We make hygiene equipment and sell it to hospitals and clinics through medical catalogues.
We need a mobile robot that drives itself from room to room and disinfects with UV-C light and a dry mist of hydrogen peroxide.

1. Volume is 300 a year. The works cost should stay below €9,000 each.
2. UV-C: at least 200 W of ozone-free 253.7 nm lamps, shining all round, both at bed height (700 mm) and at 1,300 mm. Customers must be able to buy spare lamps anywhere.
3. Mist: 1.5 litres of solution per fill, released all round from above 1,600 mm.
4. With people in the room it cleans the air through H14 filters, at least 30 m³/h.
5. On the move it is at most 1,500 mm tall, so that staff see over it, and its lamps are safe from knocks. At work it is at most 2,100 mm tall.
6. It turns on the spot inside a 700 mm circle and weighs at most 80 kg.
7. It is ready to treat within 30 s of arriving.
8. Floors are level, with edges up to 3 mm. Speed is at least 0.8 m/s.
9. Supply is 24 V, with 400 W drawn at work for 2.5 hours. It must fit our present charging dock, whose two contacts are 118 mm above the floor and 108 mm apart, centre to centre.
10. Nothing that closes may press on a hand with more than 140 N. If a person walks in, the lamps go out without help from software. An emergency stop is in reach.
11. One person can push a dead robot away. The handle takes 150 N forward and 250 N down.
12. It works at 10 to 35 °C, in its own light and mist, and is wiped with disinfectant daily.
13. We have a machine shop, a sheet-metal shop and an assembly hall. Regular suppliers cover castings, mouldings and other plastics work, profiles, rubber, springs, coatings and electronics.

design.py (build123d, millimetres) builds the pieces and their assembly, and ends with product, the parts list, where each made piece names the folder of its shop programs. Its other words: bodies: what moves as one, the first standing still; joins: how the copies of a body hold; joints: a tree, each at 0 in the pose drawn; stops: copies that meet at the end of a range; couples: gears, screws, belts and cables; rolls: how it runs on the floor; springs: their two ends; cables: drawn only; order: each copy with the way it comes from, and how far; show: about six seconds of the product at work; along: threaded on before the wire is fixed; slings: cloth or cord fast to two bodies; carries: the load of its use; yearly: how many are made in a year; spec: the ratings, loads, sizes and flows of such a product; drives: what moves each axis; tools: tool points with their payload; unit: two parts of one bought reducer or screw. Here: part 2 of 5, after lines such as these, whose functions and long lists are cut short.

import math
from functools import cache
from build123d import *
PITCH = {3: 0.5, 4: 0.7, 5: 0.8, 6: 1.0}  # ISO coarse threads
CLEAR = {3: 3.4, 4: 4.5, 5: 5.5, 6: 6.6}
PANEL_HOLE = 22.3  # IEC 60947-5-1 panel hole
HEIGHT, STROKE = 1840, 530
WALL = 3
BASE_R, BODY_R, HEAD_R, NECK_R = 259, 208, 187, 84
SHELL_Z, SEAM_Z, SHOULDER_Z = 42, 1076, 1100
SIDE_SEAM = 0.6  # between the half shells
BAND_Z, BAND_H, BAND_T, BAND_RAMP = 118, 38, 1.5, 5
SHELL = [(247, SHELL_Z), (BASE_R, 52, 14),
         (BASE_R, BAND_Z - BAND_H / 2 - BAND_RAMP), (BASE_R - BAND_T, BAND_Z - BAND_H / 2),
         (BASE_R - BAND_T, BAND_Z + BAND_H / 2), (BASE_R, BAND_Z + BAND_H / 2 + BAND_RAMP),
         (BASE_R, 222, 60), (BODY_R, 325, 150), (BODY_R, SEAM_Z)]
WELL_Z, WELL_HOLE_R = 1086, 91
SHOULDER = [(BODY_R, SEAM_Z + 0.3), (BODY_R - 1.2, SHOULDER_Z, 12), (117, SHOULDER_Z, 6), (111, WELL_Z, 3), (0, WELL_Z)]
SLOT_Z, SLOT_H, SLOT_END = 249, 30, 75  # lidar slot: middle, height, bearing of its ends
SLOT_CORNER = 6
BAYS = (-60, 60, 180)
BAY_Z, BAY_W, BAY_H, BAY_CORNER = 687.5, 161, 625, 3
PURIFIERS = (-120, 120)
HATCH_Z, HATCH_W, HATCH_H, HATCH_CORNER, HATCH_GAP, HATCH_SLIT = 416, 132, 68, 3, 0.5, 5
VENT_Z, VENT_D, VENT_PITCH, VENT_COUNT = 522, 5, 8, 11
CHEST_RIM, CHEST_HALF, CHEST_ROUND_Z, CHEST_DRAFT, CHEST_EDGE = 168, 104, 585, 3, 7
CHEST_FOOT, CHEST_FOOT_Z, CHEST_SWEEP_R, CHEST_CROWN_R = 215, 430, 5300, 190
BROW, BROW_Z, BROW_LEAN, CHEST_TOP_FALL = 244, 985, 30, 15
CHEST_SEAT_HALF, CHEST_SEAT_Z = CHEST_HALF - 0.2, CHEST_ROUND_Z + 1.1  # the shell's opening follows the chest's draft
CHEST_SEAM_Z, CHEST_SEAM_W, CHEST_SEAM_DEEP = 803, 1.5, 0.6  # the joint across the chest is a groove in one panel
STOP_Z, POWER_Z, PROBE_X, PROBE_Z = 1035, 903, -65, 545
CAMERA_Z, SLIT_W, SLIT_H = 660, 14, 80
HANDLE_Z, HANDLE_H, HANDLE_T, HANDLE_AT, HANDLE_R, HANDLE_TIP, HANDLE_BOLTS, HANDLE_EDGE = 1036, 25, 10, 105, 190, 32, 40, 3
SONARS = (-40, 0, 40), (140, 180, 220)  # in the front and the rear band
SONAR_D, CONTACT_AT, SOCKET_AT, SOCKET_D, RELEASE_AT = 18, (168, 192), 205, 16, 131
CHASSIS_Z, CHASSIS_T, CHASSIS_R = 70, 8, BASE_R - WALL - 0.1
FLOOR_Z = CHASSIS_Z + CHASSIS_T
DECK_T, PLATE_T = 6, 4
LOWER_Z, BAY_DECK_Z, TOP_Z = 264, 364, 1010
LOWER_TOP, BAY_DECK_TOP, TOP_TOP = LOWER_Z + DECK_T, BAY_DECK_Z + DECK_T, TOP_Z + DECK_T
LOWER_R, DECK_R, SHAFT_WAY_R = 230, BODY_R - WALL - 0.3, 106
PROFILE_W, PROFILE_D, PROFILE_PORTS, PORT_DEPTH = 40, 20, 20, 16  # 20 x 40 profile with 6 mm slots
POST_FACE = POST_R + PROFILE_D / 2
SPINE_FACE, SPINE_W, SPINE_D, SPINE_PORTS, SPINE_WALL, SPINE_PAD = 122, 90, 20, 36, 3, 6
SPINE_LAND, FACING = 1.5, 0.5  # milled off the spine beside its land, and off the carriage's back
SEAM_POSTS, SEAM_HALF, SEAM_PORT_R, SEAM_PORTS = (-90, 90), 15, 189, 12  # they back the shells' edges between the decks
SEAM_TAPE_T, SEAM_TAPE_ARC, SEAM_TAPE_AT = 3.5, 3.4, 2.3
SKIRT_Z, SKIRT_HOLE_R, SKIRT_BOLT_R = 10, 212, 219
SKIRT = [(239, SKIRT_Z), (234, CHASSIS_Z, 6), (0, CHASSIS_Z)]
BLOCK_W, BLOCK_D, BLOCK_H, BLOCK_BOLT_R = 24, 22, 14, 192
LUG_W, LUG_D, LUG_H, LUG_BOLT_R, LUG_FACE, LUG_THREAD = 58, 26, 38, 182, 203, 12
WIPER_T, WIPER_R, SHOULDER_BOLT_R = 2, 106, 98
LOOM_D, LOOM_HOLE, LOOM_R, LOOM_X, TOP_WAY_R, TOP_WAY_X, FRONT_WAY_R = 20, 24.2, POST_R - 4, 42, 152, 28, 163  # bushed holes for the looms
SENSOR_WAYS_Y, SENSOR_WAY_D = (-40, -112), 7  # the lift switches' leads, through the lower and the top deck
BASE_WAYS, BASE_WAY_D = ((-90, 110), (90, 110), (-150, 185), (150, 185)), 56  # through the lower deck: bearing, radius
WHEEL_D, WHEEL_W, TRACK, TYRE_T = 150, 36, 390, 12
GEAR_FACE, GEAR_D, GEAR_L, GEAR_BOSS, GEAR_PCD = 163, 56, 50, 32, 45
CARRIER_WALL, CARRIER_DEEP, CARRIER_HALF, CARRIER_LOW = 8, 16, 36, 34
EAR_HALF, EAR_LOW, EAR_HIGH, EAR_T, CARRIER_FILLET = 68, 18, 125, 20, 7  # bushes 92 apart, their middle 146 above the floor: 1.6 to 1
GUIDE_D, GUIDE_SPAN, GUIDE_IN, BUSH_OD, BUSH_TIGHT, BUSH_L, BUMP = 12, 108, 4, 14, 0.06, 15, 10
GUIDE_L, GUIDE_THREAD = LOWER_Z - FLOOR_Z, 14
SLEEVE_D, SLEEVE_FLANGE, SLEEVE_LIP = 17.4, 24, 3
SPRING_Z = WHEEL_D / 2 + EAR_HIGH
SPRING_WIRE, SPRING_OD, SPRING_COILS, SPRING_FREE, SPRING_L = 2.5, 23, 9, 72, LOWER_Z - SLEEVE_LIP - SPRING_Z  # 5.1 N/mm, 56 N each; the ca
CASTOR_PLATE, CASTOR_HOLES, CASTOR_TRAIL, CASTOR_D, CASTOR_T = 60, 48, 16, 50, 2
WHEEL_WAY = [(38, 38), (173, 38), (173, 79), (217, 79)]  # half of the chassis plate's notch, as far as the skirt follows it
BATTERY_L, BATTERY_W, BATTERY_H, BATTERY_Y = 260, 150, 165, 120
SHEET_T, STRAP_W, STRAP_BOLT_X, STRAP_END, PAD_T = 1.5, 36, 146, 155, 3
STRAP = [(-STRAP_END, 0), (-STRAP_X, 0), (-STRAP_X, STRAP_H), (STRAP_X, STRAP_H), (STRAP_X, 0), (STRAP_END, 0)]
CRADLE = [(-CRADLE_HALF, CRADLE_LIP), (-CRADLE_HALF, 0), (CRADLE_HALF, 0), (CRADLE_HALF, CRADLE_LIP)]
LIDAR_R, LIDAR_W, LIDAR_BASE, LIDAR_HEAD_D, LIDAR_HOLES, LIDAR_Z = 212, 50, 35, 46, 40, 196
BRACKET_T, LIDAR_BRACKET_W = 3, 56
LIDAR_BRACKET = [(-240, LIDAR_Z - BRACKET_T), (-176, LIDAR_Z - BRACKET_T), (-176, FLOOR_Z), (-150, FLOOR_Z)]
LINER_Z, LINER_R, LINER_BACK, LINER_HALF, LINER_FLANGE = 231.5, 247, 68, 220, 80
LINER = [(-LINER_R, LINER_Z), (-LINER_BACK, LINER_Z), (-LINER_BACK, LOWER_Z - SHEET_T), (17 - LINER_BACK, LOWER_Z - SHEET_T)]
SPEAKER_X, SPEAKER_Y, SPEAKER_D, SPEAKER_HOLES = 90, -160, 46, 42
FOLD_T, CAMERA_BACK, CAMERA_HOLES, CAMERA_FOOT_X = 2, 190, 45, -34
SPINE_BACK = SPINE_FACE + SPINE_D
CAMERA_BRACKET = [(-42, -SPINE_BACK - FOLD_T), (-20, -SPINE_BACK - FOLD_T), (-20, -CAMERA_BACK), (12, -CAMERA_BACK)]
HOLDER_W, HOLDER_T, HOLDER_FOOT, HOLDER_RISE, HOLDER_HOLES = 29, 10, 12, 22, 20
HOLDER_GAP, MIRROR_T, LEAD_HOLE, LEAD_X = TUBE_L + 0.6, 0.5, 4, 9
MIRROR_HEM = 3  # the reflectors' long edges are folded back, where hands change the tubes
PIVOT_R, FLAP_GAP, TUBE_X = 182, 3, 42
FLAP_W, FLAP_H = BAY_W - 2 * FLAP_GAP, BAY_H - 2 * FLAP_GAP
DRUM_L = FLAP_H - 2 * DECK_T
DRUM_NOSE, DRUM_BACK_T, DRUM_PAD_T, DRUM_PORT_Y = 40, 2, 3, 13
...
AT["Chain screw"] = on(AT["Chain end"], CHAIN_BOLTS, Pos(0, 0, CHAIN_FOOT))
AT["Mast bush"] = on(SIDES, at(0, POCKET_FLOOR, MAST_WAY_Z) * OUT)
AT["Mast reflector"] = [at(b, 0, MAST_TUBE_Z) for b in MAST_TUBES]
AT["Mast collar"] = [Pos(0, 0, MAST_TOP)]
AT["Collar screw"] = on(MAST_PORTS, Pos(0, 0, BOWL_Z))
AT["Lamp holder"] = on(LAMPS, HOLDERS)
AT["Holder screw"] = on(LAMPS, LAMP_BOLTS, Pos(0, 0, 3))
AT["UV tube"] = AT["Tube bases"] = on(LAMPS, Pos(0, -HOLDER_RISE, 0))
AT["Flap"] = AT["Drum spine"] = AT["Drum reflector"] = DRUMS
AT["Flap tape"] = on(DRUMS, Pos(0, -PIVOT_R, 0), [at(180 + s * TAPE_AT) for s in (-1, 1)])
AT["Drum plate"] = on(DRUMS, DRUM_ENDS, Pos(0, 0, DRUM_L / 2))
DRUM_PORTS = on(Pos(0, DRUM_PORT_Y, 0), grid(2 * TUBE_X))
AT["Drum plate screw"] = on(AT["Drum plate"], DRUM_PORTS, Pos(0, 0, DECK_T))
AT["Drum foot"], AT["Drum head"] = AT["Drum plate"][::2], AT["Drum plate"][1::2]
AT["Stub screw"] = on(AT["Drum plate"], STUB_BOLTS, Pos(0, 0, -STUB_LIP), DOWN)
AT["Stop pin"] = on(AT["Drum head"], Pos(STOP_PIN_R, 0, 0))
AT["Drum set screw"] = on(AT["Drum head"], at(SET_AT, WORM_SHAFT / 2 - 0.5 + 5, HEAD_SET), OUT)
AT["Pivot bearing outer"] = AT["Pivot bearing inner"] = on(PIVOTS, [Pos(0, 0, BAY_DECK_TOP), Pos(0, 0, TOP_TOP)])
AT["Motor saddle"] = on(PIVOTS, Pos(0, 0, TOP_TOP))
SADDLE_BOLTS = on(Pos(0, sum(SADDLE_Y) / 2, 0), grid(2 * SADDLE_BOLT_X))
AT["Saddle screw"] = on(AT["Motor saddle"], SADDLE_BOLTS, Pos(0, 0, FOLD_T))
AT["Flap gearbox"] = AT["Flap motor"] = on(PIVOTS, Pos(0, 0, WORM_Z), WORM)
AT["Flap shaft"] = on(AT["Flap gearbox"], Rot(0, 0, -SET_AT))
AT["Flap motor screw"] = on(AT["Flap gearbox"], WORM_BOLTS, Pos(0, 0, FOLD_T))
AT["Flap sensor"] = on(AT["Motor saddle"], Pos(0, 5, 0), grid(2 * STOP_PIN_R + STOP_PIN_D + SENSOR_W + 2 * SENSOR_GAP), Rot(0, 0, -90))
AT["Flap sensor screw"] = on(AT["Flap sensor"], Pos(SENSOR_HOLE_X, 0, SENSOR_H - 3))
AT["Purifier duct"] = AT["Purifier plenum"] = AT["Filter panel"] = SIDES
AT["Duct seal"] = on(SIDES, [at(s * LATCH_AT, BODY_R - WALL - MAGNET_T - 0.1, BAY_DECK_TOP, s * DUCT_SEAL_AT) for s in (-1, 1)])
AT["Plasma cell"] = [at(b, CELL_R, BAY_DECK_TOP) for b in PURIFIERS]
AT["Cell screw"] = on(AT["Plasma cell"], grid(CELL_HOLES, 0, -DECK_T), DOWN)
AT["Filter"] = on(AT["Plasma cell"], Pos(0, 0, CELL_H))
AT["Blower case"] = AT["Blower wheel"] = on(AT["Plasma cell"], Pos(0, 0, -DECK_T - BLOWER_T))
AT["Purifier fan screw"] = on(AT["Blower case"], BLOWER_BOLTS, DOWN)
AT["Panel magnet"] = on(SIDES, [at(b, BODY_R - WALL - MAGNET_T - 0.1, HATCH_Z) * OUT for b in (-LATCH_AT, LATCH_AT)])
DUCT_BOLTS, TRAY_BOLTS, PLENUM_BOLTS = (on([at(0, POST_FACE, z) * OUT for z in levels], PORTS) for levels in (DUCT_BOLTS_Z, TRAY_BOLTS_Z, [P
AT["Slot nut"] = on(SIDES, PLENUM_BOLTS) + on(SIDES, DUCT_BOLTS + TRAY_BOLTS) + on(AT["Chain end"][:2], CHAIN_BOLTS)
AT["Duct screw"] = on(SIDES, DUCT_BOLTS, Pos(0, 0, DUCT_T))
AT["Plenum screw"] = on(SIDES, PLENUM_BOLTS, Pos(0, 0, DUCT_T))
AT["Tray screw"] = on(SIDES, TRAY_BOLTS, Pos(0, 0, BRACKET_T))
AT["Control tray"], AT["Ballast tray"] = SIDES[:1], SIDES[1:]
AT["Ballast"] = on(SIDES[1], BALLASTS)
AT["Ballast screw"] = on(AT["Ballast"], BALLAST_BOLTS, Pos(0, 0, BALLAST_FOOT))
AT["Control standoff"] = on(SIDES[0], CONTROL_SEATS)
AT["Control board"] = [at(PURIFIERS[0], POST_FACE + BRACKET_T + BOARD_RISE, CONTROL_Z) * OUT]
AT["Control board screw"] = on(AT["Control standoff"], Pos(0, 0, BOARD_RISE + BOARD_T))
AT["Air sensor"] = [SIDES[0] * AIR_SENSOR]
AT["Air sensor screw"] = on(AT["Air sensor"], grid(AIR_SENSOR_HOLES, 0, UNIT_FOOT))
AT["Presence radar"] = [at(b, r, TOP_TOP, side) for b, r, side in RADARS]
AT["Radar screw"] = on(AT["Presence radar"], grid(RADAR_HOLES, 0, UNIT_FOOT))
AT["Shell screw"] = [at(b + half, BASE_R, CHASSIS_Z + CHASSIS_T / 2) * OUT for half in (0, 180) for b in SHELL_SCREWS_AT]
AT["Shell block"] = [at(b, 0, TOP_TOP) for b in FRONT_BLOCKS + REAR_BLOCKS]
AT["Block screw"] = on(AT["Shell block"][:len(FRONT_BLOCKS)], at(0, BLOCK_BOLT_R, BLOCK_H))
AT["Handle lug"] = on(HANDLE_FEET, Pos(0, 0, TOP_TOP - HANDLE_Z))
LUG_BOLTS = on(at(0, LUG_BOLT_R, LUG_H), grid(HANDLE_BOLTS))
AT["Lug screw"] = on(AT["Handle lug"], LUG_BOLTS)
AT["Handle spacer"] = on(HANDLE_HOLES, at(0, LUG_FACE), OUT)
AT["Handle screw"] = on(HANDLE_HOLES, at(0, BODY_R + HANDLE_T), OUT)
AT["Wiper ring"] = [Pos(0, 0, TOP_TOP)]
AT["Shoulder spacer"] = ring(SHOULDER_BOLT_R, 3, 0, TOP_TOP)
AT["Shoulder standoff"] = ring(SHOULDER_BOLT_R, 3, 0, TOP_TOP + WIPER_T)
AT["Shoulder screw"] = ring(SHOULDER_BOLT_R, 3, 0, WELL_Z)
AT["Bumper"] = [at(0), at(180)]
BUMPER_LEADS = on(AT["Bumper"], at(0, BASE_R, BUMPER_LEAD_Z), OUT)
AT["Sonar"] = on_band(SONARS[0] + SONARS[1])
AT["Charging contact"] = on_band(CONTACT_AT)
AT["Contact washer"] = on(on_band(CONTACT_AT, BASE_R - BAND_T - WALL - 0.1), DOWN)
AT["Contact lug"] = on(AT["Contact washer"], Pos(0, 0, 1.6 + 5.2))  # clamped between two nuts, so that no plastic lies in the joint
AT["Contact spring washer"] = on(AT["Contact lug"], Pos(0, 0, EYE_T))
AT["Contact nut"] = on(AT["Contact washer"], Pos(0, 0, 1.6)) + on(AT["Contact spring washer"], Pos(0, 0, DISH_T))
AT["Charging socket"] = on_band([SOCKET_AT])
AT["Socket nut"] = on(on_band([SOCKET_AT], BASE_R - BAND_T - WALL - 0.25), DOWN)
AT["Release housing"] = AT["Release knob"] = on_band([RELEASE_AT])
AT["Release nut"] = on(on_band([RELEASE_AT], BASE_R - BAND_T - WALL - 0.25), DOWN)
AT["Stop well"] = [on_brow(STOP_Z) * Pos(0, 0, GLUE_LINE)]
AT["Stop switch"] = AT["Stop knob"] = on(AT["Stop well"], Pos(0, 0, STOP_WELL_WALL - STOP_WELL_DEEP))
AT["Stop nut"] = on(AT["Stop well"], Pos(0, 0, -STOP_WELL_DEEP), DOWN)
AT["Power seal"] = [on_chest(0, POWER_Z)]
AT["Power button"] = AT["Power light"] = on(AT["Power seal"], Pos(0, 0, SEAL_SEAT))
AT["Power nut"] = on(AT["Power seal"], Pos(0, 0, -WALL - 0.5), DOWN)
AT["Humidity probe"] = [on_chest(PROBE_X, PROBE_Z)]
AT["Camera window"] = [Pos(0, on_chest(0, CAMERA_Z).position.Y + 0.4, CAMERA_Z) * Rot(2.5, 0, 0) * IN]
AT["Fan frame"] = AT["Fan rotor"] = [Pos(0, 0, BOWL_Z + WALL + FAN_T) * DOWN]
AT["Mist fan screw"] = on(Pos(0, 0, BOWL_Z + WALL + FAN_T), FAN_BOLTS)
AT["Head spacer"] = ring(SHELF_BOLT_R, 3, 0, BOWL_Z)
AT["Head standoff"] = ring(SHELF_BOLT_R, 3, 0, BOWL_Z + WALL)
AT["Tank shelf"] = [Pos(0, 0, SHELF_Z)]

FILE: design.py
AT["Shelf screw"] = ring(SHELF_BOLT_R, 3, 0, SHELF_TOP)
MIST_BOARD_BOLTS = ring(MIST_BOARD_BOLT_R, 3, 40) + ring(MIST_BOARD_BOLT_R, 3, -40)  # beside the plugs
AT["Mist board standoff"] = on(Pos(0, 0, SHELF_Z), MIST_BOARD_BOLTS, DOWN)
AT["Mist board"] = [Pos(0, 0, SHELF_Z - BOARD_RISE) * Rot(0, 180, 0)]
AT["Mist board screw"] = on(AT["Mist board standoff"], Pos(0, 0, BOARD_RISE + BOARD_T))
AT["Tank pad"] = ring(TANK_PAD_R, 3, 0, SHELF_TOP)
AT["Tank standoff"] = ring(TIE_R, 3, 0, SHELF_TOP)
AT["Tank clamp"] = [Pos(0, 0, CLAMP_Z)]
AT["Clamp screw"] = ring(TIE_R, 3, 0, CLAMP_Z + PLATE_T)
AT["Dome standoff"] = ring(DOME_BOLT_R, 3, 0, CLAMP_Z + PLATE_T)
AT["Dome screw"] = ring(DOME_BOLT_R, 3, 0, DOME_TOP)
AT["Grommet"] = [at(b) * BOSS * Pos(0, 0, -TANK_DEPTH) for b in (*NOZZLES, LEVEL_AT)]
AT["Level probe"] = AT["Grommet"][-1:]
AT["Neck grommet"] = [Pos(0, 0, CLAMP_Z)]
AT["Nozzle"] = AT["Nozzle seal"] = AT["Nozzle cup"] = AT["Wick tube"] = AT["Wick"] = BOSSES
AT["Mesh disc"] = AT["Mesh seal"] = on(BOSSES, Pos(0, 0, MESH_Z))
AT["Wick spring"] = on(BOSSES, Pos(0, 0, WICK_FLOOR - WICK_END))
AT["Status light"] = [at(STATUS_AT, RING_R, (BOWL_RIM + DOME_RIM) / 2) * OUT]
AT["Cap gasket"] = [Pos(0, 0, NECK_TOP)]
AT["Cable bush"] = on(Pos(0, 0, BAY_DECK_TOP), LOOM_WAYS) + on(Pos(0, 0, TOP_TOP), TOP_WAYS) + on(Pos(0, 0, BOWL_Z), MAST_LOOM)

SCREWS = {  # standard, thread, length
    "Castor screw": ("ISO7380", 6, 8), "Skirt screw": ("ISO7380", 4, 10), "Wheel screw": ("ISO4762", 5, 12), "Gearbox screw": ("ISO4762", 5, 16),
    "Guide foot screw": ("ISO4762", 6, 20), "Guide top screw": ("ISO4762", 6, 16), "Pillar foot screw": ("ISO4762", 5, 20), "Pillar top screw": ("ISO4762", 5, 20),
    "Strap screw": ("ISO4762", 5, 10), "Unit screw": ("ISO4762", 4, 10), "Lidar screw": ("ISO4762", 3, 8), "Lidar bracket screw": ("ISO4762", 4, 10),
    "Liner screw": ("ISO7380", 4, 8), "Speaker screw": ("ISO4762", 3, 8), "Tower foot screw": ("ISO4762", 5, 20), "Riser screw": ("ISO7380", 5, 20),
    "Tower top screw": ("ISO4762", 5, 20), "Camera screw": ("ISO4762", 3, 6), "Camera bracket screw": ("ISO4762", 3, 6), "Rail screw": ("ISO4762", 4, 16),
    "Runner screw": ("ISO4762", 4, 12), "Mast bolt": ("ISO4762", 6, 16), "Lift sensor screw": ("ISO4762", 3, 10), "Housing screw": ("ISO4762", 4, 12),
    "Cover screw": ("ISO4762", 3, 10), "Coupling screw": ("ISO4026", 4, 6), "Lift motor screw": ("ISO4762", 4, 10), "Lift plate screw": ("ISO4762", 4, 10),
    "Lift nut screw": ("ISO4762", 4, 16), "Nut plate screw": ("ISO4762", 5, 20), "Collar screw": ("ISO10642", 5, 20), "Holder screw": ("ISO4762", 3, 8),
    "Drum plate screw": ("ISO7380", 4, 16), "Stub screw": ("ISO4762", 3, 8), "Drum set screw": ("ISO4026", 4, 5), "Saddle screw": ("ISO4762", 4, 8),
    "Flap motor screw": ("ISO4762", 3, 6), "Flap sensor screw": ("ISO4762", 3, 10), "Cell screw": ("ISO4762", 4, 12), "Purifier fan screw": ("ISO4762", 4, 35),
    "Duct screw": ("ISO7380", 4, 6), "Tray screw": ("ISO7380", 4, 8), "Ballast screw": ("ISO4762", 3, 6), "Control board screw": ("ISO4762", 3, 6),
    "Air sensor screw": ("ISO4762", 3, 6), "Shell screw": ("ISO10642", 4, 12), "Block screw": ("ISO4762", 4, 20), "Lug screw": ("ISO4762", 5, 45),
    "Handle screw": ("ISO10642", 6, 25), "Shoulder screw": ("ISO7380", 4, 10), "Mist fan screw": ("ISO4762", 4, 35), "Shelf screw": ("ISO10642", 5, 12),
    "Mist board screw": ("ISO4762", 3, 6), "Clamp screw": ("ISO4762", 4, 10), "Dome screw": ("ISO7380", 4, 10), "Fuse screw": ("ISO4762", 4, 8), "Seam screw": ("ISO7380", 4, 16),
    "Chain screw": ("ISO7380", 4, 8), "Lift-off sensor screw": ("ISO4762", 3, 10), "Plenum screw": ("ISO7380", 4, 6), "Radar screw": ("ISO4762", 3, 8)}
SPACERS = {  # bore, outside, length; they carry the screws' force past plastic and rubber
    "Handle spacer": (6.4, 14, BODY_R - LUG_FACE), "Head spacer": (5.3, 10, WALL), "Shoulder spacer": (4.3, 8, WIPER_T)}
STANDOFFS = {  # thread, length, stud
    "Lift standoff": (4, LOWER_Z - LIFT_MOTOR_Z - PLATE_T, 6), "Control standoff": (3, BOARD_RISE, 4), "Shoulder standoff": (4, WELL_Z - WALL - TOP_TOP - WIPER_T, 8),
    "Head standoff": (5, SHELF_Z - BOWL_Z - WALL, 8), "Mist board standoff": (3, BOARD_RISE, 4), "Tank standoff": (4, CLAMP_Z - SHELF_TOP, 6), "Dome standoff": (4, DOME_TOP - WALL - CLAMP_Z - PLATE_T, 4)}


# ---- Covers
def half_shell(turn):
    with BuildPart() as shell:
        revolve(at(turn + 180) * wall(SHELL), Axis.Z, 180)
        split(bisect_by=Plane(at(turn, SIDE_SEAM / 2) * OUT))
    return shell.part


def window(bearing, z, outline, inner=150):
    """The room that a cutter clears, square to the shell at that bearing."""
    with BuildPart() as room:
        extrude(at(bearing, inner, z) * OUT * outline, amount=BASE_R)
    return room.part


def oblong(width, height, corner):
    with BuildSketch() as sketch:
        RectangleRounded(width, height, corner)
    return sketch.sketch


def slot_outline(bearing):
    """The lidar slot is cut from the front and from each bay's side; the outer cuts end at SLOT_END."""
    end = (BASE_R - 12) * math.sin(math.radians(SLOT_END - abs(bearing)))
    left, right = (-end if bearing < 0 else -140), (end if bearing > 0 else 140)
    return Pos((left + right) / 2, 0) * oblong(right - left, SLOT_H, SLOT_CORNER)


def chest_outline(half, centre_z, top):
    with BuildSketch() as sketch:
        with Locations((0, centre_z)):
            Circle(half)
            Rectangle(2 * half, top - centre_z, align=(Align.CENTER, Align.MIN))
    return sketch.sketch


def wheel_way():
    """Open to the rim: a wheel, or its whole unit, comes out sideways."""
    half = [(x, y, 6) for x, y in WHEEL_WAY[:-1]] + [(BASE_R, WHEEL_WAY[-1][1], 0)]
    return rounded(half + [(x, -y, r) for x, y, r in half[::-1]])


@cache
def make_front_shell():
    with BuildPart() as shell:
        add(half_shell(0))
        for bearing in BAYS[:2]:
            add(window(bearing, BAY_Z, oblong(BAY_W, BAY_H, BAY_CORNER)), mode=Mode.SUBTRACT)
        for bearing in (BAYS[0], 0, BAYS[1]):
            add(window(bearing, SLOT_Z, slot_outline(bearing)), mode=Mode.SUBTRACT)
        add(window(0, 0, chest_outline(CHEST_SEAT_HALF, CHEST_SEAT_Z, SHOULDER_Z)), mode=Mode.SUBTRACT)
        bore(on_band(SONARS[0]), SONAR_D, 3 * WALL)
        bore(BUMPER_LEADS[:1], LEAD_HOLE, 3 * WALL)
        sink(AT["Shell screw"][:4], 4, 2 * WALL)
    return shell.part


@cache
def make_rear_shell():
    with BuildSketch() as vents:
        with Locations(*on(Pos(0, VENT_Z), VENTS)):
            Circle(VENT_D / 2)
    with BuildPart() as shell:
        add(half_shell(180))
        add(window(BAYS[2], BAY_Z, oblong(BAY_W, BAY_H, BAY_CORNER)), mode=Mode.SUBTRACT)
        for bearing in PURIFIERS:
            add(window(bearing, HATCH_Z, oblong(HATCH_W, HATCH_H, HATCH_CORNER)), mode=Mode.SUBTRACT)
        for places, d in ((on_band(SONARS[1]), SONAR_D), (AT["Charging contact"], CLEAR[6]), (AT["Charging socket"] + AT["Release housing"], SOCKET_D + 0.25),
                          (on(HANDLE_HOLES, at(0, BODY_R), OUT), SPACERS["Handle spacer"][1] + 0.5), (BUMPER_LEADS[1:], LEAD_HOLE)):
            bore(places, d, 3 * WALL)
        sink(AT["Shell screw"][4:], 4, 2 * WALL)
        for bearing in PURIFIERS:
            add(window(bearing, 0, vents.sketch), mode=Mode.SUBTRACT)
    return shell.part


@cache
def chest_body(inset, back=0.0):
    """The chest's outer form, less inset all round; back carries it on behind the rim."""
    draft = math.tan(math.radians(CHEST_DRAFT))
    half, top = CHEST_HALF - inset + back * draft, SHOULDER_Z + 2 * CHEST_HALF
    sweep_axis = Axis((0, -CHEST_FOOT - CHEST_SWEEP_R, CHEST_FOOT_Z), (1, 0, 0))
    with BuildPart() as crown:
        with BuildSketch(Plane.XY.offset(CHEST_FOOT_Z)):
            with Locations((0, CHEST_CROWN_R - CHEST_FOOT)):
                Circle(CHEST_CROWN_R - inset)
        revolve(axis=sweep_axis, revolution_arc=8)
    with BuildPart() as body:
        extrude(at(0, CHEST_RIM - back) * OUT * chest_outline(half, CHEST_ROUND_Z, top), amount=100 + back, taper=CHEST_DRAFT)
        add(crown.part, mode=Mode.INTERSECT)
        for face in (on_brow(BROW_Z), at(0, CHEST_RIM, SHOULDER_Z) * Rot(CHEST_TOP_FALL, 0, 0)):
            split(bisect_by=Plane(face).offset(-inset), keep=Keep.BOTTOM)
        front = [e for e in body.edges() if e.center().Y < back - CHEST_RIM - 1 and e.center().Z > CHEST_ROUND_Z + 1 or e.center().Y < -CHEST_RIM - 1 and e.length > CHEST_HALF]
        fillet(front, CHEST_EDGE - inset)
    return body.part


@cache
def make_chest():
    with BuildPart() as chest:
        add(chest_body(0))
        add(chest_body(WALL), mode=Mode.SUBTRACT)
        bore([on_brow(STOP_Z)], STOP_WELL_D + 0.25, 2 * WALL)
        bore(AT["Power seal"], PANEL_HOLE - 0.05, 2 * WALL)
        bore(AT["Humidity probe"], 8, 2 * WALL)
        add(window(0, CAMERA_Z, oblong(SLIT_W, SLIT_H, 4), CHEST_RIM + WALL), mode=Mode.SUBTRACT)
        crown = Pos(0, on_chest(0, CHEST_SEAM_Z).position.Y + CHEST_CROWN_R, CHEST_SEAM_Z)
        add(crown * sleeve(2 * (CHEST_CROWN_R - CHEST_SEAM_DEEP), 2 * CHEST_CROWN_R + 4, -CHEST_SEAM_W / 2, CHEST_SEAM_W / 2), mode=Mode.SUBTRACT)
    return chest.part


@cache
def make_camera_window():
    with BuildPart() as pane:
        extrude(oblong(SLIT_W - 0.3, SLIT_H - 0.3, 4), amount=2)
    return pane.part


STOP_WELL = [(PANEL_HOLE / 2, -STOP_WELL_DEEP), (STOP_WELL_D / 2 - 0.5, -STOP_WELL_DEEP), (STOP_WELL_D / 2, 0.5 - STOP_WELL_DEEP), (STOP_WELL_D / 2, 0),
             (STOP_WELL_FLANGE / 2, 0), (STOP_WELL_FLANGE / 2, 1), (STOP_WELL_FLANGE / 2 - 0.5, 1.5), (STOP_WELL_D / 2 - STOP_WELL_WALL + 0.5, 1.5),
             (STOP_WELL_D / 2 - STOP_WELL_WALL, 1), (STOP_WELL_D / 2 - STOP_WELL_WALL, STOP_WELL_WALL - STOP_WELL_DEEP), (PANEL_HOLE / 2, STOP_WELL_WALL - STOP_WELL_DEEP)]


@cache
def make_stop_well():
    with BuildPart() as well:
        revolve(spun(STOP_WELL), Axis.Z)
    return well.part


def shoulder_notch():
    return Pos(0, -CHEST_RIM + 0.3 - 40) * oblong(2 * CHEST_HALF + 6.6, 80, 3)


@cache
def make_shoulder():
    with BuildPart() as shoulder:
        revolve(wall(SHOULDER), Axis.Z)
        pierce(([HERE], 2 * WELL_HOLE_R), (AT["Shoulder screw"], CLEAR[4]))
        extrude(shoulder_notch(), amount=HEIGHT, mode=Mode.SUBTRACT)
    return shoulder.part


def skirt_opening():
    x, y = WHEEL_WAY[-1]
    with BuildSketch() as opening:
        Circle(SKIRT_HOLE_R)
        RectangleRounded(2 * x, 2 * y, 8)
        with Locations(*on(Pos(0, 0, -CHASSIS_Z), CASTOR_SEATS)):
            RectangleRounded(CASTOR_PLATE + 4, CASTOR_PLATE + 4, 8)
    return opening.sketch


@cache
def make_skirt():
    with BuildPart() as skirt:
        revolve(wall(SKIRT), Axis.Z)
        extrude(skirt_opening(), amount=FLOOR_Z, mode=Mode.SUBTRACT)
        pierce((AT["Skirt screw"], CLEAR[4]))
    return skirt.part


BAND_ARC = 179.8
FRONT_BAND_HOLES = [(b, SONAR_D + 1.5) for b in SONARS[0]]
REAR_BAND_HOLES = [(b, SONAR_D + 1.5) for b in SONARS[1]] + [(b, CLEAR[6] + 0.4) for b in CONTACT_AT] + [(b, SOCKET_D + 0.5) for b in (SOCKET_AT, RELEASE_AT)]


def band(middle, holes):
    with BuildPart() as strap:
        revolve(arc_section(BASE_R - BAND_T, BASE_R, BAND_Z - BAND_H / 2, BAND_Z + BAND_H / 2, middle - BAND_ARC / 2), Axis.Z, BAND_ARC)
        for bearing, d in holes:
            bore(on_band([bearing]), d, 2 * BAND_T)
    return strap.part


@cache
def make_front_band():
    return band(0, FRONT_BAND_HOLES)


@cache
def make_rear_band():
    return band(180, REAR_BAND_HOLES)


CONTACT = [(0, -22), (2.4, -22), (3, -21.4), (3, 0), (12, 0), (12, 2), (11, 3), (0, 3)]


@cache
def make_charging_contact():
    with BuildPart() as contact:
        revolve(spun(CONTACT), Axis.Z)
    return contact.part


PANEL_ARC = 2 * math.degrees(math.asin((HATCH_W / 2 - HATCH_GAP) / BODY_R))
PANEL_Z = (HATCH_Z - HATCH_H / 2 + HATCH_GAP + 0.7, HATCH_Z + HATCH_H / 2 - HATCH_SLIT)


@cache
def make_filter_panel():
    with BuildPart() as panel:
        revolve(arc_section(BODY_R - WALL, BODY_R, *PANEL_Z, -PANEL_ARC / 2), Axis.Z, PANEL_ARC)
    return panel.part


def block_outline(width, depth):
    """Fits the inside of the shells."""
    with BuildSketch() as sketch:
        Circle(BODY_R - WALL - 0.05)
        with Locations((0, depth - BODY_R + WALL)):
            Rectangle(width, 2 * depth, align=(Align.CENTER, Align.MAX), mode=Mode.INTERSECT)
        fillet(sketch.vertices(), 2)
    return sketch.sketch


@cache
def make_shell_block():
    with BuildPart() as block:
        extrude(block_outline(BLOCK_W, BLOCK_D), amount=BLOCK_H)
        pierce(([at(0, BLOCK_BOLT_R)], CLEAR[4]))
    return block.part


def lug_outline():
    return at(0, LUG_FACE - LUG_D / 2) * oblong(LUG_W, LUG_D, 2)


@cache
def make_handle_lug():
    with BuildPart() as lug:
        extrude(lug_outline(), amount=LUG_H)
        pierce((LUG_BOLTS, CLEAR[5]))
        tap(on(at(0, LUG_FACE, HANDLE_Z - TOP_TOP), grid(HANDLE_BOLTS), OUT), 6, LUG_THREAD)
    return lug.part


HANDLE_LINE = BODY_R + HANDLE_T / 2
HANDLE_LEG = HANDLE_TIP + (HANDLE_LINE - HANDLE_R) * math.tan(math.radians(180 - HANDLE_AT))


@cache
def make_handle():
    with BuildPart() as handle:
        with BuildLine() as path:
            ends = [at(s * HANDLE_AT, HANDLE_LINE, HANDLE_Z, s * along).position for s in (1, -1) for along in (-HANDLE_TIP, HANDLE_LEG - HANDLE_TIP)]
            leg = Line(*ends[:2])
            TangentArc(ends[1], ends[3], tangent=leg % 1)
            Line(ends[3], ends[2])
        with BuildSketch(Plane(ends[0], x_dir=(0, 0, 1), z_dir=leg % 0)):
            RectangleRounded(HANDLE_H, HANDLE_T, HANDLE_EDGE)
        sweep(path=path.wire())
        sink(AT["Handle screw"], 6, HANDLE_T + 1)
    return handle.part


@cache
def make_wiper_ring():  # a dust lip that clears the mast and its tubes
    with BuildPart() as wiper:
        Cylinder(WIPER_R, WIPER_T, align=ON)
        pierce(([HERE], 2 * NECK_R + 1), (AT["Shoulder spacer"], SPACERS["Shoulder spacer"][1] + 0.2))
    return wiper.part


# ---- Frame
@cache
def make_chassis_plate():
    with BuildPart() as plate:
        with BuildSketch() as outline:
            Circle(CHASSIS_R)
            for turn in (0, 180):
                add(wheel_way(), rotation=turn, mode=Mode.SUBTRACT)
            fillet([v for v in outline.vertices() if abs(math.hypot(v.X, v.Y) - CHASSIS_R) < 0.01], 3)
        extrude(amount=CHASSIS_T)
        pierce((AT["Castor screw"], 6), (AT["Strap screw"], 5), (AT["Skirt screw"] + AT["Unit screw"] + AT["Lidar bracket screw"], 4),
               (AT["Guide foot screw"], CLEAR[6]), (AT["Pillar foot screw"], CLEAR[5]))
        tap(on(Pos(0, 0, -CHASSIS_Z), AT["Shell screw"], Pos(0, 0, CHASSIS_R - BASE_R)), 4, 11)
    return plate.part


@cache
def make_lower_deck():
    with BuildPart() as deck:
        Cylinder(LOWER_R, DECK_T, align=ON)
        pierce(([HERE], HOUSING_PILOT + 0.2), (AT["Guide top screw"], CLEAR[6]), (AT["Pillar top screw"] + AT["Tower foot screw"], CLEAR[5]),
               (AT["Housing screw"] + AT["Lift standoff"] + AT["Liner screw"] + AT["Fuse screw"], 4), (AT["Lift buffer"][:2], BUFFER_STUD), (AT["Speaker screw"] + AT["Lift sensor screw"][:1], 3),
               ([Pos(0, SENSOR_WAYS_Y[0])], SENSOR_WAY_D), (AT["Speaker"], SPEAKER_D), ([at(*where) for where in BASE_WAYS], BASE_WAY_D),
               ([at(b, OUTLET_R) for b in PURIFIERS], OUTLET_D))
    return deck.part


@cache
def make_bay_deck():
    with BuildPart() as deck:
        with BuildSketch():
            Circle(DECK_R)
            Circle(SHAFT_WAY_R, mode=Mode.SUBTRACT)
            with Locations((0, -SPINE_BACK / 2 - 2)):
                RectangleRounded(2 * CARRIAGE_HALF + 8, SPINE_BACK, 4, mode=Mode.SUBTRACT)
            with Locations(*[at(b, POST_FACE / 2 + 0.3) for b in PURIFIERS]):
                RectangleRounded(PROFILE_W + 3, POST_FACE, 1.5, mode=Mode.SUBTRACT)
        extrude(amount=DECK_T)
        pierce((PIVOTS, PIVOT_BEARING[1]), (AT["Riser screw"], CLEAR[5]), (AT["Plasma cell"], BLOWER_EYE + 4), (AT["Purifier fan screw"], 4),
               (AT["Cell screw"] + AT["Seam screw"][:4], CLEAR[4]), (LOOM_WAYS, LOOM_HOLE))
    return deck.part


@cache
def make_top_deck():
    with BuildPart() as deck:
        with BuildSketch():
            Circle(DECK_R)
            with Locations((0, -CHEST_RIM + 12 - 40)):
                RectangleRounded(2 * CHEST_HALF + 4, 80, 4, mode=Mode.SUBTRACT)
            with Locations(*PIVOTS):
                SlotArc(Edge.make_circle(STOP_PIN_R, start_angle=-STOP_OVERRUN, end_angle=180 + STOP_OVERRUN), STOP_PIN_D + 1.5, mode=Mode.SUBTRACT)
        extrude(amount=DECK_T)
        pierce(([HERE], 2 * NECK_R + 3), (PIVOTS, PIVOT_BEARING[1]), (AT["Tower top screw"], CLEAR[5]), (AT["Lug screw"], 5), (TOP_WAYS, LOOM_HOLE), ([Pos(0, SENSOR_WAYS_Y[1])], SENSOR_WAY_D),
               (AT["Saddle screw"] + AT["Block screw"] + AT["Shoulder standoff"], 4), (AT["Lift buffer"][2:], BUFFER_STUD), (AT["Flap sensor screw"] + AT["Lift sensor screw"][1:] + AT["Radar screw"], 3),
               (AT["Seam screw"][:4], CLEAR[4]))
    return deck.part

@cache
def profile_section():
    slot = rounded([(-3.1, 1), (-3.1, -1.8), (-5.5, -1.8), (-5.5, -3.5), (-2.9, -6.1), (2.9, -6.1), (5.5, -3.5), (5.5, -1.8), (3.1, -1.8), (3.1, 1)])
    mouths = on([HERE, Rot(0, 0, 180)], on(Pos(0, PROFILE_D / 2), PORTS) + [Pos(-PROFILE_W / 2, 0) * Rot(0, 0, 90)])
    with BuildSketch() as section:
        RectangleRounded(PROFILE_W, PROFILE_D, 1.5)
        with Locations(*mouths):
            add(slot, mode=Mode.SUBTRACT)
        add(rounded([(2.7, -8.2), (2.7, -5.6), (6.1, -2.4), (6.1, 2.4), (2.7, 5.6), (2.7, 8.2), (-2.7, 8.2), (-2.7, 5.6), (-6.1, 2.4), (-6.1, -2.4), (-2.7, -5.6), (-2.7, -8.2)]), mode=Mode.SUBTRACT)
        with Locations(*PORTS):
            Circle((5 - PITCH[5]) / 2, mode=Mode.SUBTRACT)
    return section.sketch


def both_ends(ports, z0, z1):
    return on([Pos(0, 0, z1)], ports) + on([Pos(0, 0, z0)], ports, DOWN)


def profile(length):
    with BuildPart() as bar:
        extrude(profile_section(), amount=length)
        bore(both_ends(PORTS, 0, length), 5, PORT_DEPTH)
    return bar.part


@cache
def make_pillar():
    return profile(LOWER_Z - FLOOR_Z)


@cache
def make_riser():
    return profile(BAY_DECK_Z - LOWER_TOP)


@cache
def make_post():
    return profile(TOP_Z - LOWER_TOP)


@cache
def seam_section():
    face = BODY_R - WALL - SEAM_TAPE_T
    with BuildSketch() as section:
        Circle(face)
        Circle(face - 2, mode=Mode.SUBTRACT)
        Rectangle(2 * SEAM_HALF, BODY_R, align=(Align.CENTER, Align.MAX), mode=Mode.INTERSECT)
        with Locations(SEAM_BOLTS[0]):
            Rectangle(2.5, face - 1 - SEAM_PORT_R + SEAM_PORTS / 2, align=(Align.CENTER, Align.MAX))
        with Locations(*SEAM_BOLTS):
            Circle(4)
            Circle((4 - PITCH[4]) / 2, mode=Mode.SUBTRACT)
    return section.sketch


@cache
def make_seam_post():
    with BuildPart() as bar:
        extrude(Pos(0, 0, BAY_DECK_TOP) * seam_section(), amount=TOP_Z - BAY_DECK_TOP)
        bore(both_ends(SEAM_BOLTS, BAY_DECK_TOP, TOP_Z), 4, 12)
    return bar.part


@cache
def spine_section():
    with BuildSketch() as section:
        with Locations(at(0, SPINE_FACE + (SPINE_D - SPINE_LAND) / 2)):
            RectangleRounded(SPINE_W, SPINE_D + SPINE_LAND, 1.5)
        with Locations(at(0, SPINE_FACE + SPINE_D / 2)):
            RectangleRounded(SPINE_PORTS - 10, SPINE_D - 2 * SPINE_WALL, 2, mode=Mode.SUBTRACT)
            with Locations(*grid(SPINE_PORTS)):
                Circle((5 - PITCH[5]) / 2, mode=Mode.SUBTRACT)
            cell = SPINE_W / 2 - SPINE_WALL - SPINE_PORTS / 2 - 5
            with Locations(*on(Pos(0, (SPINE_WALL - SPINE_PAD) / 2), grid(SPINE_W - 2 * SPINE_WALL - cell))):
                RectangleRounded(cell, SPINE_D - SPINE_WALL - SPINE_PAD, 2, mode=Mode.SUBTRACT)
    return section.sketch


@cache
def make_spine():
    with BuildPart() as spine:
        extrude(Pos(0, 0, LOWER_TOP) * spine_section(), amount=TOP_Z - LOWER_TOP)
        with Locations(*on(at(0, SPINE_FACE, RAIL_Z), grid(2 * RAIL_X - RAIL_W + SPINE_W))):
            Box(SPINE_W, 2 * SPINE_LAND, HEIGHT, align=(Align.CENTER, Align.MIN, Align.CENTER), mode=Mode.SUBTRACT)  # both rails lie against the land between their seats
        bore(both_ends(SPINE_ENDS, 0, TOP_Z - LOWER_TOP), 5, PORT_DEPTH)
        bore(on(AT["Rail"], RAIL_HOLES), 4, SPINE_PAD + 1)
        bore(on(AT["Camera bracket screw"], Pos(0, 0, -FOLD_T)), 3, SPINE_WALL + 1)
        bore([at(0, SPINE_BACK, z) * OUT for z in MAST_BOLTS_Z], ACCESS_D, SPINE_D + SPINE_LAND + 1)  # the driver reaches the mast bolts through these
    return spine.part


# ---- Running gear
def carrier_outline():
    half = [(CARRIER_HALF, -CARRIER_LOW, 20), (CARRIER_HALF, EAR_LOW, CARRIER_FILLET), (EAR_HALF, EAR_LOW, 2), (EAR_HALF, EAR_LOW + EAR_T, 2),
            (CARRIER_HALF, EAR_LOW + EAR_T, CARRIER_FILLET), (CARRIER_HALF, EAR_HIGH - EAR_T, CARRIER_FILLET), (EAR_HALF, EAR_HIGH - EAR_T, 2), (EAR_HALF, EAR_HIGH, 2)]
    return rounded(half + [(-x, y, r) for x, y, r in half[::-1]])


CARRIER_EARS = on(Pos(0, EAR_HIGH, -GUIDE_IN), grid(GUIDE_SPAN), IN)


@cache
def make_wheel_carrier():
    with BuildPart() as carrier:
        extrude(Pos(0, 0, -CARRIER_DEEP) * carrier_outline(), amount=CARRIER_DEEP + CARRIER_WALL)
        post(GEAR_D + 1, -CARRIER_DEEP, 0, Mode.SUBTRACT)
        pierce(([HERE], GEAR_BOSS), (ring(GEAR_PCD / 2, 4, 45), CLEAR[5]))
        bore(CARRIER_EARS, BUSH_OD, EAR_HIGH - EAR_LOW + 1)
        lead_in(CARRIER_EARS, BUSH_OD)
        lead_in([DOWN], GEAR_BOSS)
    return carrier.part


def rod(d, z0, z1, edge=0.5):
    return [(0, z0), (d / 2 - edge, z0), (d / 2, z0 + edge), (d / 2, z1 - edge), (d / 2 - edge, z1), (0, z1)]


GUIDE_POST = rod(GUIDE_D - 0.04, 0, GUIDE_L, 0.8)


@cache
def make_guide_post():
    with BuildPart() as guide:
        revolve(spun(GUIDE_POST), Axis.Z)
        tap(both_ends([HERE], 0, GUIDE_L), 6, GUIDE_THREAD)
    return guide.part


SLEEVE_L = LOWER_Z - SPRING_Z - BUMP
SLEEVE = [(GUIDE_D / 2 + 0.15, -SLEEVE_L), (SLEEVE_D / 2 - 0.3, -SLEEVE_L), (SLEEVE_D / 2, 0.3 - SLEEVE_L), (SLEEVE_D / 2, -SLEEVE_LIP),
          (SLEEVE_FLANGE / 2, -SLEEVE_LIP), (SLEEVE_FLANGE / 2, 0), (GUIDE_D / 2 + 0.15, 0)]


@cache
def make_spring_sleeve():
    """Seats and guides the spring; its end is the bump stop."""
    with BuildPart() as sleeve:
        revolve(spun(SLEEVE), Axis.Z)
    return sleeve.part


REBOUND_T = WHEEL_D / 2 + EAR_LOW - BUMP - FLOOR_Z


@cache
def make_rebound_ring():
    with BuildPart() as buffer:
        Cylinder(11, REBOUND_T, align=ON)
        pierce(([HERE], GUIDE_D - 0.2))
    return buffer.part


@cache
def make_wheel_spring():
    with BuildPart() as spring:
        Cylinder(SPRING_OD / 2, SPRING_L, align=ON)
        pierce(([HERE], SPRING_OD - 2 * SPRING_WIRE))
    return spring.part


# ---- Brackets in the base
@cache
def make_battery_cradle():
    with BuildPart() as cradle:
        extrude(Plane.YZ * strip(CRADLE, SHEET_T), amount=BATTERY_L / 2 - 10, both=True)
        extrude(oblong(2 * STRAP_END, STRAP_W, 3), amount=SHEET_T)
        pierce((STRAP_BOLTS, CLEAR[5]))
    return cradle.part


@cache
def make_battery_strap():
    with BuildPart() as strap:
        extrude(Plane.XZ * strip(STRAP, SHEET_T), amount=STRAP_W / 2, both=True)
        pierce((STRAP_BOLTS, CLEAR[5]))
    return strap.part


@cache
def make_battery_pad():
    with BuildPart() as pad:
        extrude(oblong(BATTERY_L - 20, STRAP_W, 3), amount=PAD_T)
    return pad.part


@cache
def make_lidar_bracket():
    with BuildPart() as bracket:
        extrude(Plane.YZ * strip(LIDAR_BRACKET, BRACKET_T), amount=LIDAR_BRACKET_W / 2, both=True)
        pierce((AT["Lidar screw"], CLEAR[3]), (AT["Lidar bracket screw"], CLEAR[4]))
    return bracket.part


@cache
def make_slot_liner():
    """The black floor and back wall of the lidar slot."""
    with BuildPart() as liner:
        extrude(Plane.YZ * strip(LINER, SHEET_T), amount=LINER_HALF, both=True)
        Cylinder(LINER_R - 1, HEIGHT, align=ON, mode=Mode.INTERSECT)
        with Locations(*on(Pos(0, 0, LOWER_Z - 4 * SHEET_T), grid(2 * LINER_FLANGE + LINER_R))):
            Box(LINER_R, 2 * LINER_BACK + 6 * SHEET_T, DECK_T, align=ON, mode=Mode.SUBTRACT)
        with Locations(*AT["Pillar"][::2]):
            Box(PROFILE_W + 2, PROFILE_D + 2, HEIGHT, mode=Mode.SUBTRACT)
        pierce((AT["Lidar"], LIDAR_HEAD_D + 4), (AT["Liner screw"], CLEAR[4]))
    return liner.part


@cache
def make_camera_bracket():
    with BuildPart() as bracket:
        extrude(Pos(0, 0, CAMERA_Z) * strip(CAMERA_BRACKET, FOLD_T), amount=CAMERA_HOLES / 2 + 8, both=True)
        bore(AT["Camera screw"], CLEAR[3], 2 * FOLD_T)
        bore(AT["Camera bracket screw"], CLEAR[3], 2 * FOLD_T)
    return bracket.part


# ---- Lift
HOUSING = [(HOUSING_BORE / 2, -2), (HOUSING_PILOT / 2 - 0.5, -2), (HOUSING_PILOT / 2, -1.5), (HOUSING_PILOT / 2, 0), (HOUSING_FLANGE / 2, 0),
           (HOUSING_FLANGE / 2, HOUSING_LIP - 0.5), (HOUSING_FLANGE / 2 - 0.5, HOUSING_LIP), (HOUSING_D / 2, HOUSING_LIP), (HOUSING_D / 2, HOUSING_H - 0.5),
           (HOUSING_D / 2 - 0.5, HOUSING_H), (LIFT_BEARING[1] / 2 + 0.5, HOUSING_H), (LIFT_BEARING[1] / 2, HOUSING_H - 0.5), (LIFT_BEARING[1] / 2, HOUSING_SEAT), (HOUSING_BORE / 2, HOUSING_SEAT)]


@cache
def make_bearing_housing():
    with BuildPart() as housing:
        revolve(spun(HOUSING), Axis.Z)
        pierce((AT["Housing screw"], CLEAR[4]))
        tap(ring(COVER_BOLT_R, 4, 45, HOUSING_H), 3, 8)
    return housing.part


@cache
def make_bearing_cover():
    with BuildPart() as cover:
        Cylinder(HOUSING_D / 2, PLATE_T, align=ON)
        pierce(([HERE], HOUSING_BORE - 2), (AT["Cover screw"], CLEAR[3]))
    return cover.part


@cache
def make_lift_motor_plate():
    with BuildPart() as plate:
        extrude(oblong(LIFT_PLATE, LIFT_PLATE, 6), amount=PLATE_T)
        pierce(([HERE], LIFT_BOSS + 0.2), (AT["Lift motor screw"] + AT["Lift plate screw"], CLEAR[4]))
    return plate.part


def carriage_section(stock=0.0):
    inner, back = NOSE_HALF - NOSE_WALL, CARRIAGE_T - CARRIAGE_FACE
    half = [(NOSE_HALF, -POCKET_FLOOR, 1), (NOSE_HALF, back, 3), (CARRIAGE_HALF, back, 1), (CARRIAGE_HALF, -CARRIAGE_FACE - stock, 0), (inner, -CARRIAGE_FACE - stock, 0), (inner, -POCKET_FLOOR - NOSE_WALL, 2)]
    return rounded(half + [(-x, y, r) for x, y, r in half[::-1]])


@cache
def make_carriage():
    with BuildPart() as carriage:
        extrude(Pos(0, 0, CARRIAGE_Z) * carriage_section(), amount=CARRIAGE_L)
        bore(AT["Runner screw"], CLEAR[4], CARRIAGE_T + 1)
        bore(AT["Mast bolt"], CLEAR[6], NOSE_WALL + 1)
    return carriage.part


@cache
def make_nut_plate():
    """The mast's foot; the carriage and the two chains pass its notches."""
    with BuildPart() as plate:
        with BuildSketch():
            Circle(NECK_R + 2)
            with Locations(*[at(b, POCKET_FLOOR - 1 + NECK_R / 2) for b in MAST_TUBES]):
                RectangleRounded(2 * POCKET_MOUTH - 10, NECK_R, 4, mode=Mode.SUBTRACT)
        extrude(amount=DECK_T)
        pierce(([HERE], GUARD_D + 4 * NUT_FLOAT), (NUT_PINS, NUT_PIN_D + 2 * NUT_FLOAT), (MAST_PORTS, CLEAR[5]), (MAST_LOOM, AIR_WAY_D), (AT["Lift-off sensor screw"], 3))
    return plate.part


@cache
def make_nut_carrier():
    """Its two pins keep the nut from turning and let it float sideways."""
    with BuildPart() as carrier:
        extrude(rounded(NUT_CARRIER + [(-x, y, r) for x, y, r in NUT_CARRIER[::-1]]), amount=DECK_T)
        pierce(([HERE], NUT_D + 0.4), (AT["Lift nut screw"], 4), (NUT_PINS, NUT_PIN_D))
    return carrier.part


@cache
def make_screw_guard():
    with BuildPart() as guard:
        Cylinder(GUARD_D / 2, GUARD_L, align=ON)
        pierce(([HERE], GUARD_D - 2 * GUARD_WALL))
    return guard.part


# ---- Mast
@cache
def mast_section():
    flank = [(POCKET_MOUTH + (POCKET_MOUTH - POCKET_HALF), -POCKET_LIP - (POCKET_LIP - POCKET_FLOOR)), (POCKET_HALF, -POCKET_FLOOR)]
    pocket = flank + [(-x, y) for x, y in flank[::-1]]
    lining = [c[:2] for c in beside(pocket, -MAST_WALL)]
    with BuildSketch() as hollow:
        Circle(NECK_R - MAST_WALL)
        with Locations(*[at(b) for b in MAST_TUBES]):
            add(rounded(lining), mode=Mode.SUBTRACT)
        with Locations(*[at(b, POCKET_FLOOR) for b in MAST_TUBES]):
            Rectangle(2 * POCKET_HALF + 2, POCKET_T, align=(Align.CENTER, Align.MIN), mode=Mode.SUBTRACT)
        with Locations(at(0, POCKET_FLOOR)):
            Rectangle(12, POCKET_RIB, align=(Align.CENTER, Align.MIN), mode=Mode.SUBTRACT)  # takes the mast bolts
        with Locations(*MAST_PORTS):
            Circle(5, mode=Mode.SUBTRACT)
    with BuildSketch() as section:
        Circle(NECK_R)
        with Locations(*[at(b) for b in MAST_TUBES]):
            add(rounded(pocket), mode=Mode.SUBTRACT)
        fillet([v for v in section.vertices() if abs(math.hypot(v.X, v.Y) - NECK_R) < 0.01 and abs(v.Y) > 0.01], 2)
        add(hollow.sketch, mode=Mode.SUBTRACT)
        with Locations(*MAST_PORTS):
            Circle((5 - PITCH[5]) / 2, mode=Mode.SUBTRACT)
    return section.sketch


@cache
def make_mast():
    with BuildPart() as mast:
        extrude(Pos(0, 0, MAST_Z) * mast_section(), amount=MAST_TOP - MAST_Z)
        bore(both_ends(MAST_PORTS, MAST_Z, MAST_TOP), 5, PORT_DEPTH)
        bore(on(MAST_LAMPS, LAMP_BOLTS), 3, POCKET_T + 2)
        bore(on(MAST_LAMPS, LAMP_LEADS), LEAD_HOLE, POCKET_T + 2)
        bore(on(AT["Mast bolt"], Pos(0, 0, -NOSE_WALL)), 6, POCKET_RIB + 1)
        bore(on(AT["Chain end"][2:], CHAIN_BOLTS), 4, POCKET_T + 2)
        bore(AT["Mast bush"], MAST_WAY_D, POCKET_T + 2)
    return mast.part


@cache
def make_mast_reflector():
    with BuildPart() as reflector:
        extrude(hemmed(MAST_MIRROR, MIRROR_T, MIRROR_HEM), amount=MAST_MIRROR_L / 2, both=True)
        seat = at(0, POCKET_FLOOR + MIRROR_T)
        bore(on(seat, LAMP_BOLTS), CLEAR[3], 1)
        bore(on(seat, LAMP_LEADS), LEAD_HOLE, 1)
    return reflector.part


@cache
def make_mast_collar():
    with BuildPart() as collar:
        Cylinder(NECK_R, DECK_T, align=ON)
        pierce(([HERE], FAN_BORE), (MAST_LOOM, LOOM_HOLE), (FAN_BOLTS, 4), (AT["Head standoff"], 5))
        sink(on(MAST_PORTS, Pos(0, 0, DECK_T)), 5, DECK_T + 1)
    return collar.part


# ---- Flap drums
FLAP_ARC = 2 * math.degrees(math.asin(FLAP_W / 2 / BODY_R))


@cache
def make_flap():
    with BuildPart() as flap:
        centre = Axis((0, -PIVOT_R, 0), (0, 0, 1))
        revolve(Pos(0, -PIVOT_R) * arc_section(BODY_R - WALL, BODY_R, -FLAP_H / 2, FLAP_H / 2, 180 - FLAP_ARC / 2), centre, FLAP_ARC)
    return flap.part


@cache
def drum_section():
    """The flap is taped to its back; the two pads carry the reflector and the holders."""
    back = BODY_R - WALL - TAPE_T
    with BuildSketch() as section:
        with Locations((0, -PIVOT_R)):
            Circle(back)
            Circle(back - DRUM_BACK_T, mode=Mode.SUBTRACT)
        with Locations(*DRUM_PORTS):
            Circle(4.5)
            Rectangle(9, 9, align=(Align.CENTER, Align.MIN))
        with Locations((0, -PIVOT_R)):
            Circle(back, mode=Mode.INTERSECT)
        Rectangle(FLAP_W - 8, DRUM_NOSE, align=(Align.CENTER, Align.MIN), mode=Mode.INTERSECT)
        fillet([v for v in section.vertices() if abs(abs(v.X) - TUBE_X) < 5 and v.Y > DRUM_PORT_Y + 0.5], 1)
        with Locations(*grid(2 * TUBE_X)):
            Rectangle(HOLDER_W + 2, DRUM_PAD_T, align=(Align.CENTER, Align.MIN))
            Rectangle(DRUM_PAD_T, DRUM_PORT_Y, align=(Align.CENTER, Align.MIN))
        with Locations(*DRUM_PORTS):
            Circle((4 - PITCH[4]) / 2, mode=Mode.SUBTRACT)
    return section.sketch


@cache
def make_drum_spine():
    with BuildPart() as spine:
        extrude(drum_section(), amount=DRUM_L / 2, both=True)
        bore(both_ends(DRUM_PORTS, -DRUM_L / 2, DRUM_L / 2), 4, 12)
        bore(on(DRUM_LAMPS, LAMP_BOLTS), 3, DRUM_PAD_T + 2)
        bore(on(DRUM_LAMPS, LAMP_LEADS), LEAD_HOLE, DRUM_PAD_T + 2)
    return spine.part


@cache
def make_drum_reflector():
    with BuildPart() as reflector:
        extrude(hemmed(DRUM_MIRROR, MIRROR_T, MIRROR_HEM), amount=DRUM_L / 2 - 1, both=True)
        bore(on(DRUM_LAMPS, LAMP_BOLTS), CLEAR[3], 1)
        bore(on(DRUM_LAMPS, LAMP_LEADS), LEAD_HOLE, 1)
    return reflector.part


@cache
def make_drum_plate():
    half = FLAP_W / 2 - 2
    with BuildPart() as plate:
        with BuildSketch():
            add(rounded([(half, DRUM_NOSE), (-half, DRUM_NOSE), (-half, -14, 10), (18 - half, -DRUM_NOSE, 20), (half - 18, -DRUM_NOSE, 20), (half, -14, 10)]))
            with Locations((0, -PIVOT_R)):
                Circle(BODY_R - WALL - 0.3, mode=Mode.INTERSECT)
        extrude(amount=DECK_T)
        pierce(([HERE], STUB_NECK), (STUB_BOLTS, 3), (DRUM_PORTS, CLEAR[4]), ([Pos(STOP_PIN_R, 0)], STOP_PIN_D))
    return plate.part


def stub(shoulder, length):
    neck = STUB_NECK / 2 - 0.02
    return [(STUB_FLANGE / 2, -STUB_LIP), (STUB_FLANGE / 2, 0), (neck, 0), (neck, shoulder - 0.5), (neck - 0.5, shoulder), (STUB_D / 2, shoulder), (STUB_D / 2, length - 0.5), (STUB_D / 2 - 0.5, length)]


DRUM_FOOT = [(FOOT_BORE / 2, 1 - STUB_LIP), (FOOT_BORE / 2 + 1, -STUB_LIP), *stub(FOOT_SHOULDER, FOOT_L), (FOOT_BORE / 2 + 0.5, FOOT_L), (FOOT_BORE / 2, FOOT_L - 0.5)]

DRUM_HEAD = [(0, -STUB_LIP), *stub(HEAD_SHOULDER, HEAD_L), (WORM_SHAFT / 2 + 0.5, HEAD_L), (WORM_SHAFT / 2, HEAD_L - 0.5), (WORM_SHAFT / 2, HEAD_L - HEAD_BORE), (0, HEAD_L - HEAD_BORE - 0.3 * WORM_SHAFT)]


@cache
def make_drum_foot():  # hollow for the lamp leads
    with BuildPart() as foot:
        revolve(spun(DRUM_FOOT), Axis.Z)
        pierce((STUB_BOLTS, CLEAR[3]))
    return foot.part


@cache
def make_drum_head():
    with BuildPart() as head:
        revolve(spun(DRUM_HEAD), Axis.Z)
        pierce((STUB_BOLTS, CLEAR[3]))
        bore([at(SET_AT, STUB_D / 2, HEAD_SET) * OUT], 4, STUB_D / 2)
    return head.part


@cache
def make_motor_saddle():
    with BuildPart() as saddle:
        extrude(Plane.XZ.offset(-SADDLE_Y[1]) * strip(SADDLE, FOLD_T), amount=SADDLE_Y[1] - SADDLE_Y[0])
        pierce(([HERE], 11), (on(WORM, WORM_BOLTS), CLEAR[3]), (SADDLE_BOLTS, CLEAR[4]))
    return saddle.part


# ---- Purifiers and trays
def duct_line():
    face, lean = BODY_R - WALL - MAGNET_T - 0.1, math.radians(LATCH_AT)
    lip = [(x, -(face - x * math.sin(lean)) / math.cos(lean)) for x in (DUCT_HALF + DUCT_LIP, DUCT_HALF)]
    half = lip + [(DUCT_HALF, -POST_FACE - DUCT_T)]
    return [(-x, y) for x, y in half] + half[::-1]


@cache
def make_purifier_duct():
    with BuildPart() as duct:
        extrude(Pos(0, 0, BAY_DECK_TOP) * strip(duct_line(), DUCT_T), amount=DUCT_TOP - BAY_DECK_TOP)
        bore(on(DUCT_BOLTS, Pos(0, 0, DUCT_T)), CLEAR[4], 2 * DUCT_T)
        bore([at(0, POST_FACE + DUCT_T, BAY_DECK_TOP + CELL_H / 2, DUCT_LEAD_X) * OUT], DUCT_LEAD_D, 2 * DUCT_T)
    return duct.part


PLENUM = [(-DUCT_HALF, -LOWER_R), (-DUCT_HALF, -POST_FACE - DUCT_T), (DUCT_HALF, -POST_FACE - DUCT_T), (DUCT_HALF, -LOWER_R)]
